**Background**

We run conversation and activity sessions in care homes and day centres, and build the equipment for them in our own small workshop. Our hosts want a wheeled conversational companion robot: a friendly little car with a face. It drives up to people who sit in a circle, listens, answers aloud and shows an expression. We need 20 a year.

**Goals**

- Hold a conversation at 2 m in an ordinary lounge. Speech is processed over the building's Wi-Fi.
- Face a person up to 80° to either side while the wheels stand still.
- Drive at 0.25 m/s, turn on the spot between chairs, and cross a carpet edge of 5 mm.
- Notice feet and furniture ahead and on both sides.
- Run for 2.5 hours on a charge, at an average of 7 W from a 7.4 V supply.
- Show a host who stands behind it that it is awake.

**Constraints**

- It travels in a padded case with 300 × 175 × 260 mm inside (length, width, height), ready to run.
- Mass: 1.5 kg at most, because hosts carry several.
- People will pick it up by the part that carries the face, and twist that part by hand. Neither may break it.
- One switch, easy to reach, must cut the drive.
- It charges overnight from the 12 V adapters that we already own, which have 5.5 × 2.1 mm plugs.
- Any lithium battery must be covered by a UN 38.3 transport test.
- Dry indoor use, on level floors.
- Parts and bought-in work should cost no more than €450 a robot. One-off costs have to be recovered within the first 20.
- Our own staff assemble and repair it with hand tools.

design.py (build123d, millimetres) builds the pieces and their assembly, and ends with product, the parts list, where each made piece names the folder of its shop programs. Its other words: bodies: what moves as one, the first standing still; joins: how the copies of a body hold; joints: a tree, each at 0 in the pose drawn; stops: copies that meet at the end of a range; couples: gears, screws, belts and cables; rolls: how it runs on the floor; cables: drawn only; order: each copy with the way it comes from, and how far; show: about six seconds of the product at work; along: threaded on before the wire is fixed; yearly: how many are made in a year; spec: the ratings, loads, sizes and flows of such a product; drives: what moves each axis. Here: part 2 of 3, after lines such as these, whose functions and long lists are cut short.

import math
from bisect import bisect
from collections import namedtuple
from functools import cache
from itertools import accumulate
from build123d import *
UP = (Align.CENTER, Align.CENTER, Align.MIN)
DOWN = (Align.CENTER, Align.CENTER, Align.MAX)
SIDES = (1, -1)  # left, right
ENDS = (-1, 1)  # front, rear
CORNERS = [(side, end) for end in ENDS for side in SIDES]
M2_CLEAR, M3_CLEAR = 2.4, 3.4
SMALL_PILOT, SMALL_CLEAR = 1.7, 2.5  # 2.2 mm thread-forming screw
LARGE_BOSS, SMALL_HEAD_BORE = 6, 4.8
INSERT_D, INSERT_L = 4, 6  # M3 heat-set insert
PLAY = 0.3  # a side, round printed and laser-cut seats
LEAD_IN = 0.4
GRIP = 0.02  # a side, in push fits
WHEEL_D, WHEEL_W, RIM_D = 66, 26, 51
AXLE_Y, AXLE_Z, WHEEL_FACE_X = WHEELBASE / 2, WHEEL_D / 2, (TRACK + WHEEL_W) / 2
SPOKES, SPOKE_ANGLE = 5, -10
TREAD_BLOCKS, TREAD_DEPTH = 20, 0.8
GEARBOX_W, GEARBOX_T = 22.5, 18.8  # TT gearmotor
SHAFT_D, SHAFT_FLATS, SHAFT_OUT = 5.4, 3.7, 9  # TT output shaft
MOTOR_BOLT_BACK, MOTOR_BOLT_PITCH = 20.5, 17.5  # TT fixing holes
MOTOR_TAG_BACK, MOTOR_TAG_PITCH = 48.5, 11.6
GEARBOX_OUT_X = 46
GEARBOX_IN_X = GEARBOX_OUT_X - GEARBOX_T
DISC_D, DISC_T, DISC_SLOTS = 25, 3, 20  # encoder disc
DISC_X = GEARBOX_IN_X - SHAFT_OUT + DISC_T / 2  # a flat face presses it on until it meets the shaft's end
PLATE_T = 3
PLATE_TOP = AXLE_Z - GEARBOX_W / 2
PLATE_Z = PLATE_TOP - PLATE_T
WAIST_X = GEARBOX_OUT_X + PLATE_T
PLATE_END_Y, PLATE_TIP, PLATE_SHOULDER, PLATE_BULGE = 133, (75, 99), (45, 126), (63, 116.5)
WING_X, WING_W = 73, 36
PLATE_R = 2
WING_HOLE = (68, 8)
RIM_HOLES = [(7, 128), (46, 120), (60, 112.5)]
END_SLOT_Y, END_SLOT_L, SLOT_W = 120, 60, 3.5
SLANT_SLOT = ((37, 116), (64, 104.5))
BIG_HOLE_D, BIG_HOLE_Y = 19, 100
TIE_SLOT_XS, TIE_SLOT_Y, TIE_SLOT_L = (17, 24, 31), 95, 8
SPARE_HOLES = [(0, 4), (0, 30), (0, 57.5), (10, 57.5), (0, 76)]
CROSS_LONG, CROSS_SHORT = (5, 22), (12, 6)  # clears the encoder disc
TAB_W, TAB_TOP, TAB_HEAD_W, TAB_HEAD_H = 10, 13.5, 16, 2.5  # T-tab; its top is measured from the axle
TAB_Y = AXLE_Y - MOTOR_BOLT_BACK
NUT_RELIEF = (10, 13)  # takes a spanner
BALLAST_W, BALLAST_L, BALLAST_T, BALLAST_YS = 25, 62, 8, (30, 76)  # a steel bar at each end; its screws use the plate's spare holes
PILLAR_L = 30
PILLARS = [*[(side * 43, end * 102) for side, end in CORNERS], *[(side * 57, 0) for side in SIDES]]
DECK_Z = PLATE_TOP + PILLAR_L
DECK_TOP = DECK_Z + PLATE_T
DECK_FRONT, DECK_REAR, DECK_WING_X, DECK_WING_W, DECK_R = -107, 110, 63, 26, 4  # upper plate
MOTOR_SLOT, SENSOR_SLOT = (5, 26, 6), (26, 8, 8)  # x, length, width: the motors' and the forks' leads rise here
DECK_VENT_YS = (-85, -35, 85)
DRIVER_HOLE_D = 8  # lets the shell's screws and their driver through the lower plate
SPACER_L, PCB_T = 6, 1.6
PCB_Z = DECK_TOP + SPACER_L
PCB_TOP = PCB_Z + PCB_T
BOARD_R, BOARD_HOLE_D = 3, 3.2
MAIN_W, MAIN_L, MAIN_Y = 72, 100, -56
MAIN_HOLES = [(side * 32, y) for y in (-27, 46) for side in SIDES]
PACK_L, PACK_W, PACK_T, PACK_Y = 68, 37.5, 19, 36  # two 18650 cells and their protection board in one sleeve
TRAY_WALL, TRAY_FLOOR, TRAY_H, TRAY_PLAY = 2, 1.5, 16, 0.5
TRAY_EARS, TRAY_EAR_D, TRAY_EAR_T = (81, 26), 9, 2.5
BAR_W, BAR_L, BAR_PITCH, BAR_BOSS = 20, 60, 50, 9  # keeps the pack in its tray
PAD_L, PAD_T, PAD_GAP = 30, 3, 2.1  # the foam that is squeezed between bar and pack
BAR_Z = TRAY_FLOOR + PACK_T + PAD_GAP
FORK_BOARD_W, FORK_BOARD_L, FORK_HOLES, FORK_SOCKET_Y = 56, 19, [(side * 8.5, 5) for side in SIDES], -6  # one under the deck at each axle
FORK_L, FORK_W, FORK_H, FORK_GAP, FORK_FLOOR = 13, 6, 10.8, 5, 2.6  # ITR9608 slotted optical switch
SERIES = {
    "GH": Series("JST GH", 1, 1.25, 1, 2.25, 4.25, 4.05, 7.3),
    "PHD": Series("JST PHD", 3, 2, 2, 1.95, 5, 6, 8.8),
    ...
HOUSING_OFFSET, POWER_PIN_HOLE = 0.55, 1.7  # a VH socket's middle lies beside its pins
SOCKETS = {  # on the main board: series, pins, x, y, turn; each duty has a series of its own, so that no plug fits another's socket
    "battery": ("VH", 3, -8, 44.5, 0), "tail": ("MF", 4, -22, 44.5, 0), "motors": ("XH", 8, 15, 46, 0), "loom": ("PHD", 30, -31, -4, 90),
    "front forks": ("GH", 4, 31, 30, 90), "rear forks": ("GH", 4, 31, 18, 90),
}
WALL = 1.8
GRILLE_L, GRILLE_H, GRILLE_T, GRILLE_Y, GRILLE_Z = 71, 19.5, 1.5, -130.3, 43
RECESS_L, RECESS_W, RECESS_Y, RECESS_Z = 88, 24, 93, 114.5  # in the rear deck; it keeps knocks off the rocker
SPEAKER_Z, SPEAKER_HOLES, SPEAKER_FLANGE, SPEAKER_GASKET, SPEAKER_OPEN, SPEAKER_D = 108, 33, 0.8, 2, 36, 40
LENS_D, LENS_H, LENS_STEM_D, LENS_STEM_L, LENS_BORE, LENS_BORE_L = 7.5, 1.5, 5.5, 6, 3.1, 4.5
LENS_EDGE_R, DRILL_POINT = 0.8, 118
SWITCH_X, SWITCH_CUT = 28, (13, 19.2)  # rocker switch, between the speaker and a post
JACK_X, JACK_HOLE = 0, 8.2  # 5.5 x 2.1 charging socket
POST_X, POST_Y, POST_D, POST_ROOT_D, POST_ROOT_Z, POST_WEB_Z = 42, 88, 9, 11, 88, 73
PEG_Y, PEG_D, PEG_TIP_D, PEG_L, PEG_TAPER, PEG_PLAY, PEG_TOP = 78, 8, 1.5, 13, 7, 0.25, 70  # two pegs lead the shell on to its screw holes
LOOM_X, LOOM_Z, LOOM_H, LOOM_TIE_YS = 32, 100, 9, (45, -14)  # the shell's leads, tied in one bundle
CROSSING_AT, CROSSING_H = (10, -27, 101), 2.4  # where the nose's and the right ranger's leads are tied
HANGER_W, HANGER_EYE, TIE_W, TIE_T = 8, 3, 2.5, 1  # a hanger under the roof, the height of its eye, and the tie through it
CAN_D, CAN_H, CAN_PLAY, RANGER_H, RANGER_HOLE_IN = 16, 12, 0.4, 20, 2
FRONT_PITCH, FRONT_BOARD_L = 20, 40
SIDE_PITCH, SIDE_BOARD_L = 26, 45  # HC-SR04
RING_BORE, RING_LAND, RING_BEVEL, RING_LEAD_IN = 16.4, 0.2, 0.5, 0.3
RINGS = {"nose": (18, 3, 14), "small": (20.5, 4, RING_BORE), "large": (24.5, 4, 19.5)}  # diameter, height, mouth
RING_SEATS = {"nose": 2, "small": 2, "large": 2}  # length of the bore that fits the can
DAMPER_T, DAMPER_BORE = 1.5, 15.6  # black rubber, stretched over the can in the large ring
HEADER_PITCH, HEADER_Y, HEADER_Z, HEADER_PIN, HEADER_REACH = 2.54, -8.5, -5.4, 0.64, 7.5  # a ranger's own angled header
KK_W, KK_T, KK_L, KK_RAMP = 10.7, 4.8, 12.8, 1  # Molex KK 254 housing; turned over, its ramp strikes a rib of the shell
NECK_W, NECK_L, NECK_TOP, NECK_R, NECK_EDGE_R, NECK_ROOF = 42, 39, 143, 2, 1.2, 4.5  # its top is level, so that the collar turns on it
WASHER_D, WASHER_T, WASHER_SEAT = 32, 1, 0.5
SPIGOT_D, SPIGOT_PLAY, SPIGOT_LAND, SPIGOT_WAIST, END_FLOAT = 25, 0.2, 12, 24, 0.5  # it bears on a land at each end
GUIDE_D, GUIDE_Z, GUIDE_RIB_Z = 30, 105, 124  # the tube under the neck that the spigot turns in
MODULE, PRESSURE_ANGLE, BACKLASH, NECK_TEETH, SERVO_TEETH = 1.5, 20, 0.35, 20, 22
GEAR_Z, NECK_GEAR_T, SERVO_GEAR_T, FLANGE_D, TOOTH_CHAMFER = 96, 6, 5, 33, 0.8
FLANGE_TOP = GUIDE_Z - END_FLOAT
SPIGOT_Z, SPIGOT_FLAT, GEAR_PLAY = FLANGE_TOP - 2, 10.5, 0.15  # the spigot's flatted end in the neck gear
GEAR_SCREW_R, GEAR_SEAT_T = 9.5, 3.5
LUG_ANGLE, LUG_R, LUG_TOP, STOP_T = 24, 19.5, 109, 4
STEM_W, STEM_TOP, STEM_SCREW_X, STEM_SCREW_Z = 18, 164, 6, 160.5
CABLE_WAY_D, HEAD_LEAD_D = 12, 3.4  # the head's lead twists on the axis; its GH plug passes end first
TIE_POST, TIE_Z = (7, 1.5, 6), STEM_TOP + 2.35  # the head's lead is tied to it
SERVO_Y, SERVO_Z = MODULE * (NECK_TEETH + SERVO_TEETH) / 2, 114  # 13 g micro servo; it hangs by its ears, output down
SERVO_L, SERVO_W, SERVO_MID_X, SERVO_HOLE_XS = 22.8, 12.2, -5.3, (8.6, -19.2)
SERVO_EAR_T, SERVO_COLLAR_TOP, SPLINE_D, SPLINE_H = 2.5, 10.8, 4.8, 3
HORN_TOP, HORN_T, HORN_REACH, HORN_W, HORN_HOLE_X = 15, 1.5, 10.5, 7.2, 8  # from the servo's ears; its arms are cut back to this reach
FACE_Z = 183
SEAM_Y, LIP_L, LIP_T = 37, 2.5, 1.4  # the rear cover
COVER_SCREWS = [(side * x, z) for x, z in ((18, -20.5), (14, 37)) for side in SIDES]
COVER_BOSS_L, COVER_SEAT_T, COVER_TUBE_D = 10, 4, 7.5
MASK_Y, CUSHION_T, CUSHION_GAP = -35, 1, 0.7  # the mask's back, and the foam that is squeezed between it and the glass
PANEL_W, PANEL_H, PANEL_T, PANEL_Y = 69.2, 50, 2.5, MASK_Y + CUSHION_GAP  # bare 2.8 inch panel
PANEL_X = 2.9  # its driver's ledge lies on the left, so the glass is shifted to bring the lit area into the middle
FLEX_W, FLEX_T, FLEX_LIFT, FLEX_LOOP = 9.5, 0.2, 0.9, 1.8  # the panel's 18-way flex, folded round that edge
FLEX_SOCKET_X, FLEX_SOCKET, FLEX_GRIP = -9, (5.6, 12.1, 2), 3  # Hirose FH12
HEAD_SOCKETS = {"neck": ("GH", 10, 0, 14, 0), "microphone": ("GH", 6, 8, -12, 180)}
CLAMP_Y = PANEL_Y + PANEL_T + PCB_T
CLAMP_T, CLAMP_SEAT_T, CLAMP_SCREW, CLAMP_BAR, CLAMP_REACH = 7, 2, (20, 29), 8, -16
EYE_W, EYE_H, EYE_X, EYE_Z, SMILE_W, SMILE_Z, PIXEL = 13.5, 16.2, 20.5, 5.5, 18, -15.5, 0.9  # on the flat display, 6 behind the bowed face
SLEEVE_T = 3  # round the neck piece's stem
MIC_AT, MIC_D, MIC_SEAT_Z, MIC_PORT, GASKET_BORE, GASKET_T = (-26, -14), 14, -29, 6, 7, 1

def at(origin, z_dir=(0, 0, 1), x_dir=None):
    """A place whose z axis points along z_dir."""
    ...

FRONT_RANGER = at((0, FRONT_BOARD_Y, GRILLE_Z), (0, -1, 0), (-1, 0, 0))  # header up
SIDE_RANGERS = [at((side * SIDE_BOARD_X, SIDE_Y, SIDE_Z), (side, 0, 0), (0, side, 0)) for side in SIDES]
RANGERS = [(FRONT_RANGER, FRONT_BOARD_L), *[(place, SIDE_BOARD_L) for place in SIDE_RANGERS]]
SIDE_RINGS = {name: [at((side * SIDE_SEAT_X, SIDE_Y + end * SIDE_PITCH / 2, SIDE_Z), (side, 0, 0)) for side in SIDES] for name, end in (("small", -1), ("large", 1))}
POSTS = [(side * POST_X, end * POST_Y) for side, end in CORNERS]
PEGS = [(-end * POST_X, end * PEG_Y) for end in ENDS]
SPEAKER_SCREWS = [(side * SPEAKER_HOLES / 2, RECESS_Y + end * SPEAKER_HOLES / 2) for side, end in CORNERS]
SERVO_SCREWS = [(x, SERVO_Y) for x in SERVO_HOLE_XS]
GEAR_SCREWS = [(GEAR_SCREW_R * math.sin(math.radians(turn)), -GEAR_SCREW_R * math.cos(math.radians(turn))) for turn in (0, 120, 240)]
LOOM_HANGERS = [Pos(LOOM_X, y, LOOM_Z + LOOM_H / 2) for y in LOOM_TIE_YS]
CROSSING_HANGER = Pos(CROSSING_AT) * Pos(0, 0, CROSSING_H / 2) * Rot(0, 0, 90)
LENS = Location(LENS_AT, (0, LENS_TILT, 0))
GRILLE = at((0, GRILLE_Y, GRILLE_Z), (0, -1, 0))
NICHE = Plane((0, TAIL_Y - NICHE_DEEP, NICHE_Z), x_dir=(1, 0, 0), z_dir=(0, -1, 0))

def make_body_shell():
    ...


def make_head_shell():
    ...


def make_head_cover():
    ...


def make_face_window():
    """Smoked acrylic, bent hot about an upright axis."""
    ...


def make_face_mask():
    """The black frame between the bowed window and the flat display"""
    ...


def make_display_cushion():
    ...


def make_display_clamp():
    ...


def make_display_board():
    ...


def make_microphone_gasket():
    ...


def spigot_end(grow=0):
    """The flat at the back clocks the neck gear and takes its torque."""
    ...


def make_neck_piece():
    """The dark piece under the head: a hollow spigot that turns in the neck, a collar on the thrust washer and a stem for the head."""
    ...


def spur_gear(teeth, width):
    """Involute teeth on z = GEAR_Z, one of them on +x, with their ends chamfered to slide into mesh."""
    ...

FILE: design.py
def make_neck_gear():
    """Screwed under the spigot; its flange keeps the head from lifting, and its lug takes a twist of the head into the shell."""
    flange_z = GEAR_Z + NECK_GEAR_T
    with BuildPart() as gear:
        add(spur_gear(NECK_TEETH, NECK_GEAR_T))
        with Locations((0, 0, flange_z)):
            Cylinder(FLANGE_D / 2, FLANGE_TOP - flange_z, align=UP)
        with BuildSketch(Plane.YZ.rotated((0, 0, 180 - LUG_ANGLE / 2))):
            Polygon((GEAR_SCREW_R, flange_z), (LUG_R, flange_z), (LUG_R, LUG_TOP), (GUIDE_D / 2 + 2 * PLAY, LUG_TOP), (GUIDE_D / 2 + 2 * PLAY, FLANGE_TOP), (GEAR_SCREW_R, FLANGE_TOP), align=None)
        revolve(axis=Axis.Z, revolution_arc=LUG_ANGLE)
        with BuildSketch(Plane.XY.offset(SPIGOT_Z)):
            add(spigot_end(GEAR_PLAY))
        extrude(amount=FLANGE_TOP - SPIGOT_Z, mode=Mode.SUBTRACT)
        with Locations((0, 0, SPIGOT_Z)):
            Hole(CABLE_WAY_D / 2)
        fillet(gear.faces().sort_by(Axis.Z)[0].inner_wires()[0].edges(), TOOTH_CHAMFER)  # the lead's way out
        with Locations(*[at((x, y, GEAR_Z), (0, 0, -1)) for x, y in GEAR_SCREWS]):
            CounterBoreHole(SMALL_CLEAR / 2, SMALL_HEAD_BORE / 2, SPIGOT_Z - GEAR_SEAT_T - GEAR_Z)
    return gear.part


def make_servo_gear():
    """The horn lies in its pocket, and the spline's screw holds both."""
    with BuildPart() as gear:
        add(spur_gear(SERVO_TEETH, SERVO_GEAR_T))
        with BuildSketch(Plane.XY.offset(SERVO_Z - HORN_TOP)):
            SlotOverall(2 * (HORN_REACH + GEAR_PLAY), HORN_W + 2 * GEAR_PLAY)
        extrude(amount=SERVO_GEAR_T, mode=Mode.SUBTRACT)
        chamfer(gear.faces().sort_by(Axis.Z)[-1].inner_wires()[0].edges(), LEAD_IN)
        with Locations((0, 0, SERVO_Z - HORN_TOP)):
            Hole(M2_CLEAR / 2)
    return gear.part


def make_thrust_washer():
    with BuildPart() as washer:
        Cylinder(WASHER_D / 2, WASHER_T, align=UP)
        Hole(SPIGOT_D / 2 + PLAY)
    return washer.part


# ---- Trim

def make_grille():
    with BuildPart() as grille:
        with BuildSketch():
            SlotOverall(GRILLE_L, GRILLE_H)
            with GridLocations(FRONT_PITCH, 0, 2, 1):
                Circle(RING_BORE / 2, mode=Mode.SUBTRACT)
        extrude(amount=GRILLE_T)
    return grille.part


def ring_nose_radius(name):
    """The round of a ring's outer front edge."""
    d, height, mouth = RINGS[name]
    return (d - mouth) / 2 - RING_LAND - RING_BEVEL


def sensor_ring(name):
    """A polished ring round a ranger's can; z = 0 is its back."""
    d, height, mouth = RINGS[name]
    with BuildPart() as ring:
        Cylinder(d / 2, height, align=UP)
        fillet(ring.edges().sort_by(Axis.Z)[-1], ring_nose_radius(name))
        Cylinder(RING_BORE / 2, RING_SEATS[name], align=UP, mode=Mode.SUBTRACT)
        with Locations((0, 0, RING_SEATS[name])):
            Cylinder(mouth / 2, height, align=UP, mode=Mode.SUBTRACT)
        chamfer(ring.faces().sort_by(Axis.Z)[-1].inner_wires()[0].edges(), RING_BEVEL)
        chamfer(ring.faces().sort_by(Axis.Z)[0].inner_wires()[0].edges(), RING_LEAD_IN)
    return ring.part


def make_nose_ring():
    return sensor_ring("nose")


def make_small_side_ring():
    return sensor_ring("small")


def make_large_side_ring():
    return sensor_ring("large")


def make_can_damper():
    with BuildPart() as damper:
        Cylinder(RINGS["large"][2] / 2, DAMPER_T, align=UP)
        Hole(DAMPER_BORE / 2)
    return damper.part


def make_lamp_lens():
    """The blue spot on the rear deck; z = 0 is the underside of its head."""
    with BuildPart() as lens:
        Cylinder(LENS_D / 2, LENS_H, align=UP)
        fillet(lens.edges().sort_by(Axis.Z)[-1], LENS_EDGE_R)
        Cylinder(LENS_STEM_D / 2, LENS_STEM_L, align=DOWN)
        chamfer(lens.faces().sort_by(Axis.Z)[0].edges(), RING_LEAD_IN)
        with Locations((0, 0, -LENS_STEM_L)):  # takes a 3 mm LED
            Cylinder(LENS_BORE / 2, LENS_BORE_L, align=UP, mode=Mode.SUBTRACT)
            with Locations((0, 0, LENS_BORE_L)):
                Cone(LENS_BORE / 2, 0, LENS_BORE / 2 / math.tan(math.radians(DRILL_POINT / 2)), align=UP, mode=Mode.SUBTRACT)
    return lens.part


# ---- Chassis

def all_round(x, y):
    """A place and its mirror images on the other side and at the other end."""
    return list(dict.fromkeys((side * x, end * y) for side, end in CORNERS))


MAIN_SCREWS = [(x, y + MAIN_Y) for x, y in MAIN_HOLES]
TRAY_SCREWS = [(x, y + PACK_Y) for x, y in all_round(TRAY_EARS[0] / 2, TRAY_EARS[1] / 2)]
BAR_SCREWS = [(0, PACK_Y + end * BAR_PITCH / 2) for end in ENDS]
FORK_SCREWS = [(x, end * (AXLE_Y + y)) for end in ENDS for x, y in FORK_HOLES]
BALLAST_SCREWS = [(0, end * y) for end in ENDS for y in BALLAST_YS]


def make_lower_plate():
    tip_x, tip_y = PLATE_TIP
    with BuildPart() as plate:
        with BuildSketch() as outline:
            with BuildLine():
                Polyline((0, 0), (WING_X, 0), (WING_X, WING_W / 2), (WAIST_X, WING_W / 2), (WAIST_X, tip_y), PLATE_TIP)
                ThreePointArc(PLATE_TIP, PLATE_BULGE, PLATE_SHOULDER)
                TangentArc((0, PLATE_END_Y), PLATE_SHOULDER, tangent=(1, 0))
                Line((0, PLATE_END_Y), (0, 0))
            make_face()
            fillet([v for v in outline.vertices() if v.X >= WAIST_X and v.Y > 0], PLATE_R)
            with Locations((GEARBOX_OUT_X, TAB_Y)):  # notch for the outer tab
                Rectangle(2 * PLATE_T, TAB_W + PLAY, align=(Align.MIN, Align.CENTER), mode=Mode.SUBTRACT)
            with Locations((GEARBOX_IN_X, TAB_Y)):  # slot for the inner tab, and room for its lower nut
                Rectangle(PLATE_T + PLAY, TAB_W + PLAY, align=(Align.MAX, Align.CENTER), mode=Mode.SUBTRACT)
                with Locations((-PLATE_T, 0)):
                    Rectangle(*NUT_RELIEF, align=(Align.MAX, Align.CENTER), mode=Mode.SUBTRACT)
            with Locations((DISC_X, AXLE_Y)):
                Rectangle(*CROSS_LONG, mode=Mode.SUBTRACT)
                Rectangle(*CROSS_SHORT, mode=Mode.SUBTRACT)
            with Locations(*[(x, TIE_SLOT_Y) for x in TIE_SLOT_XS]):
                Rectangle(SLOT_W, TIE_SLOT_L, mode=Mode.SUBTRACT)
            SlotArc(Edge.make_line(*SLANT_SLOT), SLOT_W, mode=Mode.SUBTRACT)
            mirror(about=Plane.YZ)
            mirror(about=Plane.XZ)
            with Locations(*all_round(0, END_SLOT_Y)):
                SlotOverall(END_SLOT_L, SLOT_W, mode=Mode.SUBTRACT)
            with Locations(*all_round(0, BIG_HOLE_Y)):
                Circle(BIG_HOLE_D / 2, mode=Mode.SUBTRACT)
            with Locations(*POSTS):
                Circle(DRIVER_HOLE_D / 2, mode=Mode.SUBTRACT)
            with Locations(*PILLARS, *[place for hole in (WING_HOLE, *RIM_HOLES, *SPARE_HOLES) for place in all_round(*hole)]):
                Circle(M3_CLEAR / 2, mode=Mode.SUBTRACT)
        extrude(amount=PLATE_T)
    return plate.part


def make_upper_plate():
    with BuildPart() as plate:
        with BuildSketch() as outline:
            with Locations((0, DECK_FRONT)):
                Rectangle(2 * WAIST_X, DECK_REAR - DECK_FRONT, align=(Align.CENTER, Align.MIN))
            Rectangle(2 * DECK_WING_X, DECK_WING_W)
            fillet(outline.vertices(), DECK_R)
            for x, length, width in (MOTOR_SLOT, SENSOR_SLOT):
                with Locations((x, 0)):
                    RectangleRounded(length, width, PLATE_R, mode=Mode.SUBTRACT)
            with Locations(*all_round(DISC_X, AXLE_Y)):  # room for the forks' solder joints
                RectangleRounded(FORK_L + 1, FORK_W, 1, mode=Mode.SUBTRACT)
            with Locations(*[(0, y) for y in DECK_VENT_YS]):  # air rises through these
                Circle(BIG_HOLE_D / 2, mode=Mode.SUBTRACT)
            with Locations(PEGS[0]):
                Circle(PEG_D / 2 + PEG_PLAY, mode=Mode.SUBTRACT)
            with Locations(PEGS[1]):  # a slot that points at the first peg
                SlotCenterToCenter(1, PEG_D + 2 * PEG_PLAY, rotation=math.degrees(math.atan2(PEG_Y, -POST_X)), mode=Mode.SUBTRACT)
            with Locations(*PILLARS, *POSTS, *MAIN_SCREWS, *TRAY_SCREWS, *FORK_SCREWS):
                Circle(M3_CLEAR / 2, mode=Mode.SUBTRACT)
        extrude(amount=PLATE_T)
    return plate.part


def make_motor_tab():
    """Its head bears under the lower plate, and y = 0 is the height of the axle"""
    with BuildPart() as tab:
        with BuildSketch() as outline:
            with Locations((0, PLATE_Z - AXLE_Z)):
                Rectangle(TAB_W, TAB_TOP + AXLE_Z - PLATE_Z, align=(Align.CENTER, Align.MIN))
                Rectangle(TAB_HEAD_W, TAB_HEAD_H, align=(Align.CENTER, Align.MAX))
            rows = outline.vertices().group_by(Axis.Y)
            fillet(rows[0] + rows[-1], PLATE_R)
            with GridLocations(0, MOTOR_BOLT_PITCH, 1, 2):
                Circle(M3_CLEAR / 2, mode=Mode.SUBTRACT)
        extrude(amount=PLATE_T)
    return tab.part


def make_battery_tray():
    """Walls all round take the pack's weight in a fall; the bar shuts it in."""
    long, wide = PACK_L + 2 * TRAY_PLAY, PACK_W + 2 * TRAY_PLAY
    with BuildPart() as tray:
        with BuildSketch():
            RectangleRounded(long + 2 * TRAY_WALL, wide + 2 * TRAY_WALL, TRAY_WALL + 1)
        extrude(amount=TRAY_H)
        with BuildSketch():
            with GridLocations(0, TRAY_EARS[1], 1, 2):
                SlotCenterToCenter(TRAY_EARS[0], TRAY_EAR_D)
            with GridLocations(*TRAY_EARS, 2, 2):
                Circle(M3_CLEAR / 2, mode=Mode.SUBTRACT)
        extrude(amount=TRAY_EAR_T)
        with BuildSketch():
            SlotCenterToCenter(BAR_PITCH, BAR_BOSS, rotation=90)
        extrude(amount=BAR_Z)
        with BuildSketch(Plane.XY.offset(TRAY_FLOOR)):
            RectangleRounded(long, wide, 1)
        extrude(amount=BAR_Z, mode=Mode.SUBTRACT)
        with Locations(*[(0, end * BAR_PITCH / 2, BAR_Z) for end in ENDS]):
            CounterSinkHole(INSERT_D / 2, INSERT_D / 2 + LEAD_IN, INSERT_L + 2, 90)
        chamfer(tray.edges().filter_by(Axis.X).group_by(Axis.Z)[-1], 2 * LEAD_IN)
    return tray.part


def make_cell_bar():
    with BuildPart() as bar:
        with BuildSketch():
            RectangleRounded(BAR_W, BAR_L, DECK_R)
            with GridLocations(0, BAR_PITCH, 1, 2):
                Circle(M3_CLEAR / 2, mode=Mode.SUBTRACT)
        extrude(amount=PLATE_T)
    return bar.part


def make_cell_pad():
    with BuildPart() as pad:
        with BuildSketch():
            RectangleRounded(BAR_W, PAD_L, 1)
        extrude(amount=PAD_T)
    return pad.part


def make_main_board():
    series, pins, x, y, turn = SOCKETS["battery"]
    with BuildPart() as board:
        with BuildSketch():
            RectangleRounded(MAIN_W, MAIN_L, BOARD_R)
            with Locations(*MAIN_HOLES):
                Circle(BOARD_HOLE_D / 2, mode=Mode.SUBTRACT)
            with Locations((x, y + HOUSING_OFFSET)):
                with GridLocations(SERIES[series].pitch, 0, pins, 1):
                    Circle(POWER_PIN_HOLE / 2, mode=Mode.SUBTRACT)
        extrude(amount=PCB_T)
    return board.part


def make_fork_board():
    """It carries the two forks of one axle, which lies along x; its two screws clock it, and its back is bare but for the forks' legs."""
    with BuildPart() as board:
        with BuildSketch():
            RectangleRounded(FORK_BOARD_W, FORK_BOARD_L, BOARD_R)
            with Locations(*FORK_HOLES):
                Circle(BOARD_HOLE_D / 2, mode=Mode.SUBTRACT)
        extrude(amount=PCB_T)
    return board.part


# ---- Bought: wheel and gearmotor

def flatted(grip=0):
    with BuildSketch(mode=Mode.PRIVATE) as section:
        Circle(SHAFT_D / 2 - grip)
        Rectangle(SHAFT_FLATS - 2 * grip, SHAFT_D, mode=Mode.INTERSECT)
    return section.sketch


def make_rim():
    """z = 0 is the outer face; the hub reaches inward to the gearbox."""
    lip, seat, bore, hub_end = RIM_D / 2, RIM_D / 2 - 1.5, RIM_D / 2 - 3, GEARBOX_OUT_X + 1.2 - WHEEL_FACE_X
    with BuildPart() as rim:
        with BuildSketch(Plane.XZ):  # the dished face, out of which the five windows are cut
            Polygon((0, -3.6), (6.8, -3.6), (8.4, -0.8), (12, -0.8), (bore + 0.5, -3.4), (bore + 0.5, -8), (0, -8), align=None)
        revolve(axis=Axis.Z)
        with BuildSketch(mode=Mode.PRIVATE) as window:
            Polygon((7.2, 0), (28, -17), (28, 17), align=None)
            fillet(window.vertices().sort_by(Axis.X)[0], 6)
        with BuildSketch():
            with PolarLocations(0, SPOKES, 180 / SPOKES):
                add(window.sketch)
        extrude(amount=-9, mode=Mode.SUBTRACT)
        with BuildSketch(Plane.XZ) as barrel:
            Polygon((bore, 0), (lip, 0), (lip, -1.8), (seat, -1.8), (seat, 2.3 - WHEEL_W), (lip, 2.3 - WHEEL_W), (lip, 0.5 - WHEEL_W), (bore + 0.3, 0.5 - WHEEL_W), (bore + 0.3, -10), (bore - 0.8, -9), (bore - 0.8, -3.4), (bore, -2.6), align=None)
            fillet(barrel.vertices().group_by(Axis.Y)[-1], 0.8)
        revolve(axis=Axis.Z)
        with BuildSketch(*[Plane.XZ.rotated((0, 0, k * 360 / SPOKES)) for k in range(SPOKES)]):  # ribs behind the spokes
            Polygon((3, -7), (bore, -7), (bore, -10), (3, -20), align=None)
        extrude(amount=0.7, both=True)
        with Locations((0, 0, hub_end)):
            Cylinder(4.8, -hub_end - 6, align=UP)
        with BuildSketch(Plane.XY.offset(hub_end)):
            add(flatted(GRIP))
        extrude(amount=SHAFT_OUT - 1.2, mode=Mode.SUBTRACT)
    return rim.part


def make_tyre():
    r, lip, seat, mid, half = WHEEL_D / 2, RIM_D / 2, RIM_D / 2 - 1.5, -WHEEL_W / 2 - 0.25, WHEEL_W / 2 - 0.25

    def section(sink):
        with BuildSketch(Plane.XZ.shift_origin((0, 0, mid)), mode=Mode.PRIVATE) as outline:
            with BuildLine():
                ThreePointArc((r - 1 - sink, -half), (r - sink, 0), (r - 1 - sink, half))
                Polyline((r - 1 - sink, half), (lip, half), (lip, half - 1.3), (seat, half - 1.3), (seat, 1.8 - half), (lip, 1.8 - half), (lip, -half), (r - 1 - sink, -half))
            make_face()
            fillet(outline.vertices().group_by(Axis.X)[-1], 3.2 - sink)
        return outline.sketch

    with BuildPart() as tyre:
        revolve(section(0), Axis.Z)
        with Locations(*[(0, 0, mid + z) for z in (-4.2, 4.2)]):
            Cylinder(r + 1, 1.3, mode=Mode.SUBTRACT)
        grooves = [Location((0, 0, mid + z), (0, 0, (k + shift) * 360 / TREAD_BLOCKS)) * Location((r, 0, 0), (lean, 0, 0)) * Solid.make_box(8, 1.4, long, Plane((-4, -0.7, -long / 2)))
                   for k in range(TREAD_BLOCKS) for z, shift, lean, long in ((7.9, 0, 8, 7), (-7.9, 0.3, -8, 7), (0, 0.6, 25, 9))]
        add(grooves, mode=Mode.SUBTRACT)
        revolve(section(TREAD_DEPTH), Axis.Z)
        with Locations((0, 0, mid)):  # hollow between its beads
            Cylinder(r - 4, WHEEL_W - 10, mode=Mode.SUBTRACT)
    return tyre.part


def motor_section(radius, flats, x):
    with BuildSketch(Plane((x, 0, GEARBOX_T / 2), x_dir=(0, 1, 0), z_dir=(-1, 0, 0)), mode=Mode.PRIVATE) as section:
        Circle(radius)
        Rectangle(2 * radius, flats, mode=Mode.INTERSECT)
    return section.sketch


def make_gearbox():
    """The inner face lies on z = 0, the shaft is the z axis and the motor lies at -x."""
    with BuildPart() as box:
        with Locations((-7.5, 0)):
            Box(37.6, GEARBOX_W, GEARBOX_T, align=UP)
        fillet(box.edges().filter_by(Axis.Z).group_by(Axis.X)[-1], 5)
        chamfer(box.faces().filter_by(Axis.Z).edges(), 0.5)
        extrude(motor_section(11, 17, -26.3), amount=11)  # sleeve round the motor
        extrude(motor_section(10.1, 15.1, -26.3), amount=11, mode=Mode.SUBTRACT)
        with Locations((-32, 0, GEARBOX_T / 2 - 9), (-32, 0, GEARBOX_T / 2 + 9)):
            Box(2, 4, 1.4)  # hooks for the strap
        with Locations((12.5, 0, GEARBOX_T / 2)):
            Box(9, 5.4, 3)  # front lug
        with Locations((0, 0, GEARBOX_T)):
            Cylinder(4.5, 0.8, align=UP)
        with Locations((-11, 0, 0)):
            Cylinder(2, 2, align=DOWN)  # locating peg
        with Locations(*[(-MOTOR_BOLT_BACK, side * MOTOR_BOLT_PITCH / 2) for side in SIDES], (14.3, 0)):
            Hole(1.55)
        Hole(SHAFT_D / 2 + 0.1)
    return box.part


def make_motor_can():
    with BuildPart() as can:
        extrude(motor_section(10.1, 15.1, -26.3), amount=19.7)
    return can.part


def make_motor_end_cap():
    with BuildPart() as cap:
        extrude(motor_section(10.1, 15.1, -46), amount=5)
        extrude(motor_section(4.5, 8, -51), amount=1.4)  # rear bearing
        with Locations(*[(-MOTOR_TAG_BACK, side * MOTOR_TAG_PITCH / 2, 0) for side in SIDES]):
            Box(2.2, 0.5, 2, align=UP)  # solder tags
    return cap.part


def make_motor_strap():
    with BuildPart() as strap:
        with Locations((-41.25, 0, GEARBOX_T / 2)):
            Box(23.5, 8, 18.2)
        with Locations((-32.4, 0, GEARBOX_T / 2)):
            Box(40, 9, 17, mode=Mode.SUBTRACT)
        with Locations((-32, 0, GEARBOX_T / 2)):
            Box(2, 4.4, 22, mode=Mode.SUBTRACT)
    return strap.part


def make_motor_capacitor():  # across the tags
    with BuildPart() as capacitor:
        with Locations((0.85 - MOTOR_TAG_BACK, 0)):
            Cylinder(2.2, 2.4, align=DOWN)
            Box(0.5, MOTOR_TAG_PITCH + 0.5, 0.5, align=DOWN)
    return capacitor.part


def make_output_shaft():
    with BuildPart() as shaft:
        with BuildSketch(Plane.XY.offset(-SHAFT_OUT)):
            add(flatted())
        extrude(amount=GEARBOX_T + 2 * SHAFT_OUT)
        Cylinder(SHAFT_D / 2, GEARBOX_T, align=UP)  # round in its bearings
        chamfer(shaft.faces().sort_by(Axis.Z)[0].edges() + shaft.faces().sort_by(Axis.Z)[-1].edges(), LEAD_IN)
    return shaft.part


def make_encoder_disc():
    with BuildPart() as disc:
        with BuildSketch():
            Circle(DISC_D / 2)
            add(flatted(GRIP), mode=Mode.SUBTRACT)
            with PolarLocations(9.7, DISC_SLOTS):
                Rectangle(3.4, 1.4, mode=Mode.SUBTRACT)
        extrude(amount=DISC_T / 2, both=True)
    return disc.part


# ---- Bought: electrics

def blocks(*boxes):
    """Small parts as boxes: the middle of the underside, and the three sizes."""
    with BuildPart() as parts:
        for x, y, z, *sizes in boxes:
            with Locations((x, y, z)):
                Box(*sizes, align=UP)
    return parts.part


def make_fork():
    with BuildPart() as fork:
        Box(FORK_L, FORK_W, FORK_H, align=UP)
        with Locations((0, 0, FORK_FLOOR)):
            Box(FORK_GAP, FORK_W, FORK_H, align=UP, mode=Mode.SUBTRACT)
    return fork.part


def ranger_board(length):
    """z = 0 is the cans' side; its corner holes are too small for screws, and stay empty."""
    with BuildPart() as board:
        with BuildSketch():
            RectangleRounded(length, RANGER_H, 1)
            with GridLocations(length - 2 * RANGER_HOLE_IN, RANGER_H - 2 * RANGER_HOLE_IN, 2, 2):
                Circle(0.9, mode=Mode.SUBTRACT)
        extrude(amount=-PCB_T)
    return board.part


def ranger_cans(pitch):
    with BuildPart() as cans:
        with GridLocations(pitch, 0, 2, 1):
            Cylinder(CAN_D / 2, CAN_H - 1.2, align=UP)
    return cans.part


def ranger_screens(pitch):
    """The black mesh in front of each can, with its rim and the transducer's cone."""
    with BuildPart() as screens:
        with Locations((0, 0, CAN_H - 1.2)):
            with GridLocations(pitch, 0, 2, 1):
                Cylinder(CAN_D / 2, 1.2, align=UP)
                with Locations((0, 0, 0.4)):
                    Cone(5, 6, 0.8, align=UP, mode=Mode.SUBTRACT)
                    Cone(3.6, 2, 0.6, align=UP)
    return screens.part


def ranger_chips(length):
    """Three chips on the back, and the angled header at the middle of a long edge."""
    with BuildPart() as chips:
        add(blocks(*[(x * (length / 2 - 8), 1, -PCB_T - 1.5, 4, 9, 1.5) for x in (-1, 0, 1)]))
        with Locations((0, HEADER_Y, -PCB_T)):
            Box(4 * HEADER_PITCH, HEADER_PITCH, HEADER_PITCH, align=DOWN)
        with Locations((0, HEADER_Y + HEADER_PIN / 2, HEADER_Z)):
            with GridLocations(HEADER_PITCH, 0, 4, 1):
                Box(HEADER_PIN, HEADER_PIN, -HEADER_Z - PCB_T, align=(Align.CENTER, Align.MAX, Align.MIN))
                Box(HEADER_PIN, HEADER_REACH, HEADER_PIN, align=(Align.CENTER, Align.MAX, Align.CENTER))
    return chips.part


def make_ranger_plug():
    """As it sits on its ranger, with the ramp turned away from the shell."""
    with BuildPart() as housing:
        with Locations((0, -RANGER_H / 2, HEADER_Z)):
            Box(KK_W, KK_L, KK_T, align=(Align.CENTER, Align.MAX, Align.CENTER))
            with Locations((0, 0, -KK_T / 2)):
                Box(KK_W / 2, KK_L / 2, KK_RAMP, align=(Align.CENTER, Align.MAX, Align.MAX))
            with GridLocations(HEADER_PITCH, 0, 4, 1):
                Box(HEADER_PIN - 2 * GRIP, HEADER_REACH, HEADER_PIN - 2 * GRIP, align=(Align.CENTER, Align.MAX, Align.CENTER), mode=Mode.SUBTRACT)
    return housing.part


def make_nose_ranger_board():
    return ranger_board(FRONT_BOARD_L)


def make_nose_ranger_cans():
    return ranger_cans(FRONT_PITCH)


def make_nose_ranger_screens():
    return ranger_screens(FRONT_PITCH)


def make_nose_ranger_chips():
    return ranger_chips(FRONT_BOARD_L)


def make_side_ranger_board():
    return ranger_board(SIDE_BOARD_L)


def make_side_ranger_cans():
    return ranger_cans(SIDE_PITCH)


def make_side_ranger_screens():
    return ranger_screens(SIDE_PITCH)


def make_side_ranger_chips():
    return ranger_chips(SIDE_BOARD_L)


def socket_length(series, pins):
    kind = SERIES[series]
    return (pins / kind.rows - 1) * kind.pitch + 2 * kind.margin


def plug_section(series, pins, grip=0):
    """A plug's outline, with the two ribs that key it."""
    length, width = socket_length(series, pins), SERIES[series].width
    with BuildSketch(mode=Mode.PRIVATE) as section:
        Rectangle(length - 1.2 + 2 * grip, width - 1.2 + 2 * grip)
        with Locations(*[(side * (length / 2 - 2), width / 2 - 0.5) for side in SIDES]):
            Rectangle(1, 1)
    return section.sketch


def socket(series, pins):
    kind = SERIES[series]
    with BuildPart() as body:
        Box(socket_length(series, pins), kind.width, kind.height, align=UP)
        with BuildSketch(Plane.XY.offset(1.5)):
            add(plug_section(series, pins))
        extrude(amount=kind.height, mode=Mode.SUBTRACT)
    return body.part


def plug(series, pins):
    kind = SERIES[series]
    with BuildPart() as body:
        with BuildSketch(Plane.XY.offset(1.5)):
            add(plug_section(series, pins, GRIP))
        extrude(amount=kind.top - 1.5)
        with Locations((0, 0, kind.top - 1)):
            Box(socket_length(series, pins), kind.width - 1.2, 1, align=UP)  # the flange that fingers pull on
            with GridLocations(kind.pitch, kind.pitch, pins // kind.rows, kind.rows):
                Box(0.65 * kind.pitch, 0.65 * kind.pitch, 1, align=UP, mode=Mode.SUBTRACT)
    return body.part


def make_battery_pack():
    """The sleeve covers cells, links and protection board: only insulated leads leave it."""
    with BuildPart() as pack:
        with BuildSketch(Plane.YZ):
            SlotOverall(PACK_W, PACK_T, align=(Align.CENTER, Align.MIN))
        extrude(amount=PACK_L / 2, both=True)
        fillet(pack.faces().filter_by(Axis.X).edges(), 1)
    return pack.part

def make_servo_case():
    """The underside of its ears lies on z = 0, the output is the z axis and the long end lies at -x."""
    with BuildPart() as case:
        with Locations((SERVO_MID_X, 0, -15.9)):
            Box(SERVO_L, SERVO_W, 22.7, align=UP)
        fillet(case.edges().filter_by(Axis.Z), 0.6)
        with BuildSketch():
            with Locations((SERVO_MID_X, 0)):
                RectangleRounded(32.3, SERVO_W, 1)
            with Locations(*[(x, 0) for x in SERVO_HOLE_XS]):
                Circle(1, mode=Mode.SUBTRACT)
        extrude(amount=SERVO_EAR_T)
        with Locations((0, 0, SERVO_COLLAR_TOP)):
            Cylinder(5.8, 4, align=DOWN)
            with Locations((-6.6, 0)):
                Cylinder(2.8, 4, align=DOWN)
            Hole(SPLINE_D / 2 + 0.2, 2)
    return case.part


def make_servo_output():
    with BuildPart() as output:
        with Locations((0, 0, SERVO_COLLAR_TOP + SPLINE_H)):
            Cylinder(SPLINE_D / 2, SPLINE_H + 2, align=DOWN)
            with PolarLocations(SPLINE_D / 2, 21):
                Box(0.48, 0.3, SPLINE_H - 0.4, align=DOWN, mode=Mode.SUBTRACT)
            Hole(1, SPLINE_H + 1.5)
    return output.part


def make_servo_horn():
    """z = 0 is its top."""
    with BuildPart() as horn:
        with BuildSketch():
            SlotOverall(2 * HORN_REACH, HORN_W)
        extrude(amount=-HORN_T)
        Cylinder(HORN_W / 2 - 0.1, HORN_TOP - SERVO_COLLAR_TOP - 0.5, align=DOWN)
        with Locations((0, 0, SERVO_COLLAR_TOP + SPLINE_H - HORN_TOP)):
            Cylinder(SPLINE_D / 2 - GRIP, SPLINE_H, align=DOWN, mode=Mode.SUBTRACT)
        with Locations((0, 0), *[(side * HORN_HOLE_X, 0) for side in SIDES]):
            Hole(1.15)
    return horn.part


def make_display_panel():
    """z = 0 is the glass, which looks along +z, and the lit area's middle is the origin."""
    return blocks((PANEL_X, 0, -PANEL_T, PANEL_W, PANEL_H, PANEL_T))


def make_display_flex():
    """From the panel's edge round to its socket on the board."""
    edge, front, back, end = PANEL_X + PANEL_W / 2, -PANEL_T / 2, -PANEL_T - PCB_T - FLEX_LIFT - FLEX_T, FLEX_SOCKET[0] / 2 - FLEX_SOCKET_X - FLEX_GRIP
    with BuildPart() as flex:
        with BuildSketch(Plane.XZ):
            with BuildLine():
                ThreePointArc((edge, front), (edge + FLEX_LOOP, (front + back) / 2), (edge, back))
                Polyline((edge, back), (end, back), (end, back + FLEX_T), (edge, back + FLEX_T))
                ThreePointArc((edge, back + FLEX_T), (edge + FLEX_LOOP - FLEX_T, (front + back) / 2), (edge, front - FLEX_T))
                Line((edge, front - FLEX_T), (edge, front))
            make_face()
        extrude(amount=FLEX_W / 2, both=True)
    return flex.part


def make_flex_socket():
    """Its mouth looks along -x."""
    with BuildPart() as body:
        Box(*FLEX_SOCKET, align=UP)
        with Locations((-FLEX_SOCKET[0] / 2, 0, FLEX_LIFT)):
            Box(FLEX_GRIP, FLEX_W, FLEX_T, align=(Align.MIN, Align.CENTER, Align.MIN), mode=Mode.SUBTRACT)
    return body.part


def make_display_pixels():
    """The pixels that give light while the face is at rest."""
    with BuildPart() as pixels:
        with BuildSketch():
            with Locations(*[(side * EYE_X, EYE_Z) for side in SIDES]):
                for across, down in ((0, 3), (1, 1), (3, 0)):
                    Rectangle(EYE_W - 2 * across * PIXEL, EYE_H - 2 * down * PIXEL)
            with Locations((0, SMILE_Z)):
                for across, down in ((0, 2), (1, 3), (2, 4), (4, 5)):
                    Rectangle(SMILE_W - 2 * across * PIXEL, down * PIXEL, align=(Align.CENTER, Align.MAX))
                for across, down in ((4, 1), (5, 2)):
                    Rectangle(SMILE_W - 2 * across * PIXEL, down * PIXEL, align=(Align.CENTER, Align.MAX), mode=Mode.SUBTRACT)
        extrude(amount=0.2)
    return pixels.part


def make_microphone():
    with BuildPart() as microphone:
        Cylinder(MIC_D / 2, PCB_T, align=UP)
        Hole(0.5)
        with Locations((0, 0, PCB_T)):
            Box(3.8, 4.7, 1, align=UP)
    return microphone.part


def make_speaker_frame():
    """The flange's back lies on z = 0 and the sound goes to +z."""
    with BuildPart() as frame:
        with BuildSketch(Plane.XZ):
            Polygon((0, -8), (16.5, -8), (17.9, 0), (17.9, SPEAKER_FLANGE), (17, SPEAKER_FLANGE), (15.6, -7.2), (0, -7.2), align=None)
        revolve(axis=Axis.Z)
        with PolarLocations(17, 4):
            with Locations((0, 0, -3.8)):
                Box(12, 15.5, 4, mode=Mode.SUBTRACT)
        with BuildSketch():
            RectangleRounded(SPEAKER_D, SPEAKER_D, 3.5)
            Circle(17, mode=Mode.SUBTRACT)
            with GridLocations(SPEAKER_HOLES, SPEAKER_HOLES, 2, 2):
                Circle(1.6, mode=Mode.SUBTRACT)
        extrude(amount=SPEAKER_FLANGE)
        with Locations((0, 0, -8), (0, 0, -16)):
            Cylinder(14, 2, align=DOWN)
        with Locations((0, 0, -8)):
            Cylinder(5, 10, align=DOWN)
        with Locations((-3, -15.5, -8), (3, -15.5, -8)):
            Box(2.4, 4.4, 1.5, align=DOWN)  # solder tags
    return frame.part


def make_speaker_magnet():
    with BuildPart() as magnet:
        with Locations((0, 0, -10)):
            Cylinder(15, 6, align=DOWN)
        Hole(7)
    return magnet.part


def make_speaker_cone():
    with BuildPart() as cone:
        with BuildSketch(Plane.XZ):
            Polygon((0, -3), (5.6, -4.7), (13.5, 0.8), (15, 1.5), (16.5, 0.8), (19.5, SPEAKER_FLANGE), (19.5, SPEAKER_GASKET), (17.5, SPEAKER_GASKET), (17.5, 1.2), (16.6, 1.2), (15, 1.9), (13.4, 1.2), (5.5, -4.3), (0, -2.6), align=None)
        revolve(axis=Axis.Z)
    return cone.part


def make_power_switch():
    with BuildPart() as switch:
        Box(21, 15, 2, align=UP)
        Box(19, 12.7, 11, align=DOWN)
        with BuildSketch(Plane.XZ):
            Polygon((-8.3, 2), (8.3, 2), (8.3, 5.09), (-8.3, 2.1), align=None)
        extrude(amount=5, both=True)
        with BuildSketch(Plane.XZ):  # its barbs spring out behind the wall
            Polygon((9.5, -WALL - 0.1), (10.1, -WALL - 0.2), (9.5, -7), align=None)
            mirror(about=Plane.YZ)
        extrude(amount=2.5, both=True)
        with Locations((-3.5, 0, -11), (3.5, 0, -11)):
            Box(0.8, 4.8, 6.1, align=DOWN)
    return switch.part


def make_charging_socket():
    with BuildPart() as jack:
        Cylinder(5, 2, align=UP)
        Cylinder(4, 8, align=DOWN)
        Cylinder(3.25, 13, align=DOWN)
        with Locations((0, 0, -7)):
            Cylinder(2.8, 9, align=UP, mode=Mode.SUBTRACT)
            Cylinder(1, 7.5, align=UP)
    return jack.part


def make_led():
    with BuildPart() as led:
        Cylinder(1.5, 5.16, align=UP)
        fillet(led.edges().sort_by(Axis.Z)[-1], 1.45)
        Cylinder(1.9, 1, align=UP)
        with GridLocations(2.5, 0, 2, 1):
            Box(0.5, 0.5, 4, align=DOWN)
    return led.part


# ---- Bought: fasteners and ballast

def pan_screw(d, length, head_d, head_h, point=0):
    with BuildPart() as screw:
        Cylinder(head_d / 2, head_h, align=UP)
        fillet(screw.edges().sort_by(Axis.Z)[-1], 0.5 * head_h)
        Cylinder(d / 2, length - point, align=DOWN)
        if point:
            with Locations((0, 0, -length)):
                Cone(0.1 * d, d / 2, point, align=UP)
        with Locations((0, 0, head_h), Location((0, 0, head_h), (0, 0, 90))):
            Box(0.5 * head_d, 0.12 * head_d, 0.6 * head_h, align=DOWN, mode=Mode.SUBTRACT)
    return screw.part


def make_motor_screw():
    """A button head, which leaves the wheel more room than a pan head."""
    with BuildPart() as screw:
        with BuildSketch(Plane.XZ):
            with BuildLine():
                Polyline((1.3, 1.65), (0, 1.65), (0, -30), (1.5, -30), (1.5, 0), (2.85, 0), (2.85, 0.35))
                RadiusArc((1.3, 1.65), (2.85, 0.35), 3)
            make_face()
        revolve(axis=Axis.Z)
        with BuildSketch(Plane.XY.offset(1.65)):
            RegularPolygon(1, 6, major_radius=False)
        extrude(amount=-1.1, mode=Mode.SUBTRACT)
    return screw.part


def cable_tie(wide, deep):
    """Drawn round a post or through an eye, whose far side lies on y = 0, and round the leads beside it."""
    with BuildPart() as tie:
        with BuildSketch():
            with Locations((0, deep / 2)):
                RectangleRounded(wide + 2 * TIE_T, deep + 2 * TIE_T, TIE_T)
                Rectangle(wide, deep, mode=Mode.SUBTRACT)
        extrude(amount=TIE_W / 2, both=True)
        with Locations((0, deep + 1.8)):
            Box(5, 3.6, 4.7)
    return tie.part


def hexagon(flats, height, d, depth=None):
    """A plain nut, or with a depth a pillar that is tapped from both ends."""
    with BuildPart() as nut:
        Cylinder(0.58 * flats, height, align=UP)
        chamfer(nut.edges().filter_by(GeomType.CIRCLE), 0.07 * flats)
        with BuildSketch():
            RegularPolygon(flats / 2, 6, major_radius=False)
        extrude(amount=height, mode=Mode.INTERSECT)
        with Locations((0, 0, 0), (0, 0, height)):
            Cylinder(d / 2, 2 * (depth or height), mode=Mode.SUBTRACT)
    return nut.part


def lock_nut(flats, hexagon_h, height, d):
    """A nut with a nylon insert in its collar."""
    body = hexagon(flats, hexagon_h, d)
    with BuildPart() as nut:
        with Locations((0, 0, hexagon_h)):
            Cone(0.47 * flats, 0.4 * flats, height - hexagon_h, align=UP)
        Hole(d / 2)
        add(body)
    return nut.part


def sleeve(outside, bore, length, align):
    with BuildPart() as tube:
        Cylinder(outside / 2, length, align=align)
        Hole(bore / 2)
    return tube.part


def make_ballast_bar():
    with BuildPart() as bar:
        Box(BALLAST_W, BALLAST_L, BALLAST_T, align=UP)
        with GridLocations(0, BALLAST_YS[1] - BALLAST_YS[0], 1, 2):
            Hole(M3_CLEAR / 2)
    return bar.part


# ---- Where things sit

FLIP = Rot(180, 0, 0)
SPOKE_WAY = (0, math.cos(math.radians(SPOKE_ANGLE)), math.sin(math.radians(SPOKE_ANGLE)))
WHEEL_NAMES = ["front left", "front right", "rear left", "rear right"]
MOTORS = [at((side * GEARBOX_IN_X, end * AXLE_Y, AXLE_Z), (side, 0, 0), (0, end, 0)) for side, end in CORNERS]
MOTOR_BOLTS = [(side, end * TAB_Y, AXLE_Z + way * MOTOR_BOLT_PITCH / 2) for side, end in CORNERS for way in SIDES]
FORK_BOARDS = [at((0, end * AXLE_Y, DECK_Z), (0, 0, -1), (-end, 0, 0)) for end in ENDS]
TRAY = Pos(0, PACK_Y, DECK_TOP)
PACK = TRAY * Pos(0, 0, TRAY_FLOOR)
BAR = TRAY * Pos(0, 0, BAR_Z)
SPEAKER = Pos(0, RECESS_Y, SPEAKER_Z)
SERVO = at((0, SERVO_Y, SERVO_Z), (0, 0, -1))
SWITCH = at((SWITCH_X, RECESS_Y, RECESS_Z), (0, 0, 1), (0, 1, 0))
JACK = at(NICHE.from_local_coords((JACK_X, 0)), (0, 1, 0))
LED = LENS * Pos(0, 0, -LENS_STEM_L - 1)
EYE = Pos(0, 0, HANGER_EYE) * Rot(-90, 0, 0)  # a tie's place on its hanger
HEAD = Pos(0, 0, FACE_Z)
DISPLAY = HEAD * at((0, PANEL_Y, 0), (0, -1, 0))
DISPLAY_BOARD = HEAD * at((0, PANEL_Y + PANEL_T, 0), (0, 1, 0), (-1, 0, 0))
MICROPHONE = HEAD * Pos(*MIC_AT, MIC_SEAT_Z + GASKET_T)
PORTS = {  # every socket: series, pins, place, and the board that it is soldered to
    **{name: (series, pins, Location((x, y + MAIN_Y, PCB_TOP), (0, 0, turn)), "Main board-1") for name, (series, pins, x, y, turn) in SOCKETS.items()},
    **{name: (series, pins, DISPLAY_BOARD * Location((x, y, PCB_T), (0, 0, turn)), "Display board-1") for name, (series, pins, x, y, turn) in HEAD_SOCKETS.items()},
    **{f"fork board {k}": ("GH", 4, board * at((0, FORK_SOCKET_Y + SERIES["GH"].height / 2, PCB_T + SERIES["GH"].width / 2), (0, -1, 0)), f"Fork board-{k}") for k, board in enumerate(FORK_BOARDS, 1)},
}
PORT_KINDS = list(dict.fromkeys(port[:2] for port in PORTS.values()))


def on_axles(x):
    """Places on the four axles, turned as the wheels stand."""
    return [at((side * x, end * AXLE_Y, AXLE_Z), (side, 0, 0), SPOKE_WAY) for side, end in CORNERS]


def on_level(points, z, down=False):
    return [at((x, y, z), (0, 0, -1 if down else 1)) for x, y in points]


def placed(piece, places):
    return [place * piece for place in places]


def ports(series, pins):
    return [port[2] for port in PORTS.values() if port[:2] == (series, pins)]


def port_copy(what, name):
    """The name of a port's socket or plug."""
    series, pins = PORTS[name][:2]
    return f"{what} {series}{pins}-{[other for other in PORTS if PORTS[other][:2] == (series, pins)].index(name) + 1}"


if __name__ == "__main__":
    assembly = Compound(children=[
        Pos(0, 0, PLATE_Z) * make_lower_plate(),  # Lower plate-1
        Pos(0, 0, DECK_Z) * make_upper_plate(),  # Upper plate-1
        *placed(make_ballast_bar(), [Pos(0, end * sum(BALLAST_YS) / 2, PLATE_TOP) for end in ENDS]),  # Ballast bar
        *placed(make_motor_tab(), [at((side * x - PLATE_T / 2, end * TAB_Y, AXLE_Z), (1, 0, 0)) for side, end in CORNERS for x in (GEARBOX_IN_X - PLATE_T / 2, GEARBOX_OUT_X + PLATE_T / 2)]),  # Motor tab
        *placed(hexagon(5.5, PILLAR_L, 3, 8), on_level(PILLARS, PLATE_TOP)),  # Pillar
        *placed(make_gearbox(), MOTORS),  # Gearbox
        *placed(make_motor_can(), MOTORS),  # Motor can
        *placed(make_motor_end_cap(), MOTORS),  # Motor end cap
        *placed(make_motor_strap(), MOTORS),  # Motor strap
        *placed(make_motor_capacitor(), MOTORS),  # Motor capacitor
        *placed(make_output_shaft(), on_axles(GEARBOX_IN_X)),  # Output shaft
        *placed(make_encoder_disc(), on_axles(DISC_X)),  # Encoder disc
        *placed(make_rim(), on_axles(WHEEL_FACE_X)),  # Rim
        *placed(make_tyre(), on_axles(WHEEL_FACE_X)),  # Tyre
        *placed(make_fork_board(), FORK_BOARDS),  # Fork board
        *placed(make_fork(), [board * Pos(side * DISC_X, 0, PCB_T) for board in FORK_BOARDS for side in SIDES]),  # Fork
        Pos(0, MAIN_Y, PCB_Z) * make_main_board(),  # Main board-1
        *placed(sleeve(6, 3.2, SPACER_L, UP), on_level(MAIN_SCREWS, DECK_TOP)),  # Spacer
        TRAY * make_battery_tray(),  # Battery tray-1
        PACK * make_battery_pack(),  # Battery pack-1
        BAR * Pos(0, 0, -PAD_T) * make_cell_pad(),  # Cell pad-1
        BAR * make_cell_bar(),  # Cell bar-1
        make_body_shell(),  # Body shell-1
        *placed(sleeve(INSERT_D, 3, INSERT_L, DOWN), on_level(POSTS, DECK_TOP, down=True) + on_level(BAR_SCREWS, DECK_TOP + BAR_Z)),  # Insert
        GRILLE * make_grille(),  # Grille-1
        FRONT_RANGER * make_nose_ranger_board(),  # Nose ranger board-1
        FRONT_RANGER * make_nose_ranger_cans(),  # Nose ranger cans-1
        FRONT_RANGER * make_nose_ranger_screens(),  # Nose ranger screens-1
        FRONT_RANGER * make_nose_ranger_chips(),  # Nose ranger chips-1
        *placed(make_side_ranger_board(), SIDE_RANGERS),  # Side ranger board
        *placed(make_side_ranger_cans(), SIDE_RANGERS),  # Side ranger cans
        *placed(make_side_ranger_screens(), SIDE_RANGERS),  # Side ranger screens
        *placed(make_side_ranger_chips(), SIDE_RANGERS),  # Side ranger chips
        *placed(make_ranger_plug(), [place for place, length in RANGERS]),  # Ranger plug
        *placed(make_nose_ring(), [GRILLE * Pos(side * FRONT_PITCH / 2, 0, GRILLE_T) for side in SIDES]),  # Nose ring
        *placed(make_small_side_ring(), SIDE_RINGS["small"]),  # Small side ring
        *placed(make_large_side_ring(), SIDE_RINGS["large"]),  # Large side ring
        *placed(make_can_damper(), [ring * Pos(0, 0, RING_SEATS["large"]) for ring in SIDE_RINGS["large"]]),  # Can damper
        LENS * make_lamp_lens(),  # Lamp lens-1
        LED * make_led(),  # LED-1
        SPEAKER * make_speaker_frame(),  # Speaker frame-1
        SPEAKER * make_speaker_magnet(),  # Speaker magnet-1
        SPEAKER * make_speaker_cone(),  # Speaker cone-1
        SWITCH * make_power_switch(),  # Power switch-1
        JACK * make_charging_socket(),  # Charging socket-1
        JACK * Pos(0, 0, -WALL) * FLIP * hexagon(13, 4, 8),  # Socket nut-1
        *placed(cable_tie(HANGER_W, HANGER_EYE + LOOM_H), [hanger * EYE for hanger in LOOM_HANGERS]),  # Loom tie
        CROSSING_HANGER * EYE * cable_tie(HANGER_W, HANGER_EYE + CROSSING_H),  # Ranger tie-1
        SERVO * make_servo_case(),  # Servo case-1
        SERVO * make_servo_output(),  # Servo output-1
        SERVO * Pos(0, 0, HORN_TOP) * make_servo_horn(),  # Servo horn-1
        Pos(0, SERVO_Y) * make_servo_gear(),  # Servo gear-1
        Pos(0, 0, NECK_TOP - WASHER_SEAT) * make_thrust_washer(),  # Thrust washer-1
        make_neck_piece(),  # Neck piece-1
        make_neck_gear(),  # Neck gear-1
        Pos(0, -CABLE_WAY_D / 2 - PLAY - TIE_POST[1], TIE_Z) * cable_tie(TIE_POST[0], TIE_POST[1] + PLAY + HEAD_LEAD_D),  # Cable tie-1
        HEAD * make_head_shell(),  # Head shell-1
        HEAD * make_head_cover(),  # Head cover-1
        HEAD * make_face_mask(),  # Face mask-1
        HEAD * make_face_window(),  # Face window-1
        HEAD * at((0, MASK_Y + CUSHION_T, 0), (0, -1, 0)) * make_display_cushion(),  # Display cushion-1
        DISPLAY * make_display_panel(),  # Display panel-1
        DISPLAY * make_display_pixels(),  # Display pixels-1
        DISPLAY * make_display_flex(),  # Display flex-1
        DISPLAY_BOARD * make_display_board(),  # Display board-1
        DISPLAY_BOARD * Pos(FLEX_SOCKET_X, 0, PCB_T) * make_flex_socket(),  # Flex socket-1
        HEAD * at((0, CLAMP_Y + CLAMP_T, 0), (0, -1, 0)) * make_display_clamp(),  # Display clamp-1
        MICROPHONE * Pos(0, 0, -GASKET_T) * make_microphone_gasket(),  # Microphone gasket-1
        MICROPHONE * make_microphone(),  # Microphone-1
        *placed(socket("VH", 3), ports("VH", 3)),  # Socket VH3
        *placed(socket("MF", 4), ports("MF", 4)),  # Socket MF4
        *placed(socket("XH", 8), ports("XH", 8)),  # Socket XH8
        *placed(socket("PHD", 30), ports("PHD", 30)),  # Socket PHD30
        *placed(socket("GH", 4), ports("GH", 4)),  # Socket GH4
        *placed(socket("GH", 10), ports("GH", 10)),  # Socket GH10
        *placed(socket("GH", 6), ports("GH", 6)),  # Socket GH6
        *placed(plug("VH", 3), ports("VH", 3)),  # Plug VH3
        *placed(plug("MF", 4), ports("MF", 4)),  # Plug MF4
        *placed(plug("XH", 8), ports("XH", 8)),  # Plug XH8
        *placed(plug("PHD", 30), ports("PHD", 30)),  # Plug PHD30
        *placed(plug("GH", 4), ports("GH", 4)),  # Plug GH4
        *placed(plug("GH", 10), ports("GH", 10)),  # Plug GH10
        *placed(plug("GH", 6), ports("GH", 6)),  # Plug GH6
        *placed(make_motor_screw(), [at((side * WAIST_X, y, z), (side, 0, 0)) for side, y, z in MOTOR_BOLTS]),  # Motor screw
        *placed(lock_nut(5.5, 2.4, 4, 3), [at((side * (GEARBOX_IN_X - PLATE_T), y, z), (-side, 0, 0)) for side, y, z in MOTOR_BOLTS]),  # Motor nut
        *placed(pan_screw(3, 8, 5.6, 2.4), on_level(PILLARS, PLATE_Z, down=True) + on_level(PILLARS, DECK_TOP)),  # Pillar screw
        *placed(pan_screw(3, 8, 5.6, 2.4), on_level(POSTS, DECK_Z, down=True)),  # Shell screw
        *placed(pan_screw(3, 8, 5.6, 2.4), on_level(BAR_SCREWS, DECK_TOP + BAR_Z + PLATE_T)),  # Bar screw
        *placed(pan_screw(3, 10, 5.6, 2.4), on_level(FORK_SCREWS, DECK_TOP)),  # Fork screw
        *placed(pan_screw(3, 10, 5.6, 2.4), on_level(TRAY_SCREWS, DECK_TOP + TRAY_EAR_T)),  # Tray screw
        *placed(pan_screw(3, 16, 5.6, 2.4), on_level(MAIN_SCREWS, PCB_TOP)),  # Board screw
        *placed(pan_screw(3, 16, 5.6, 2.4), on_level(BALLAST_SCREWS, PLATE_Z, down=True)),  # Ballast screw
        *placed(lock_nut(5.5, 2.4, 4, 3), on_level(BALLAST_SCREWS, PLATE_TOP + BALLAST_T)),  # Ballast nut
        *placed(lock_nut(5.5, 2.4, 4, 3), on_level(FORK_SCREWS, DECK_Z - PCB_T, down=True) + on_level(TRAY_SCREWS + MAIN_SCREWS, DECK_Z, down=True)),  # Deck nut
        *placed(pan_screw(2.9, 6.5, 5.5, 2.41, 2.32), on_level(SPEAKER_SCREWS, SPEAKER_Z, down=True)),  # Speaker screw
        *placed(pan_screw(2, 8, 3.8, 1.66, 1.6), on_level(SERVO_SCREWS, SERVO_Z - SERVO_EAR_T, down=True)),  # Servo screw
        at((0, SERVO_Y, GEAR_Z), (0, 0, -1)) * pan_screw(2, 8, 4, 1.6),  # Spline screw-1
        *placed(pan_screw(2.2, 9.5, 4.2, 1.83, 1.76), on_level(GEAR_SCREWS, SPIGOT_Z - GEAR_SEAT_T, down=True)),  # Gear screw
        *placed(pan_screw(2.9, 9.5, 5.5, 2.41, 2.32), [at((side * STEM_SCREW_X, SPIGOT_D / 2 + SLEEVE_T, STEM_SCREW_Z), (0, 1, 0)) for side in SIDES]),  # Stem screw
        *placed(pan_screw(2.2, 6.5, 4.2, 1.83, 1.76), [HEAD * at((side * CLAMP_SCREW[0], CLAMP_Y + CLAMP_SEAT_T, CLAMP_SCREW[1]), (0, 1, 0)) for side in SIDES]),  # Clamp screw
        *placed(pan_screw(2.2, 9.5, 4.2, 1.83, 1.76), [HEAD * at((x, SEAM_Y - LIP_L - PLAY + COVER_SEAT_T, z), (0, 1, 0)) for x, z in COVER_SCREWS]),  # Cover screw
    ])


# ---- Wiring

POWER_WIRE, MOTOR_WIRE, THIN_WIRE, SIGNAL_WIRE = 1.8, 1.4, 1.1, 0.9  # 20, 22, 26 and 28 AWG
FOUR_CORES, SIX_CORES = 2, 2.4  # twisted leads of 28 AWG
BEND = 3.2  # a lead's bend radius, in diameters
MOTOR_PINS = {"front left": (8, 7), "front right": (4, 3), "rear left": (5, 6), "rear right": (1, 2)}  # of each motor's plus and minus tag
RISER_PITCH = 2.2  # the motors' wires in the deck's slot
SLACK_TOP_Y, SLACK_Y, SLACK_Z, SLACK_R = -45, -97, 89, 15  # the loom's free loop, 165 long or more: the shell lies on its flank beside the chassis while its two plugs go in
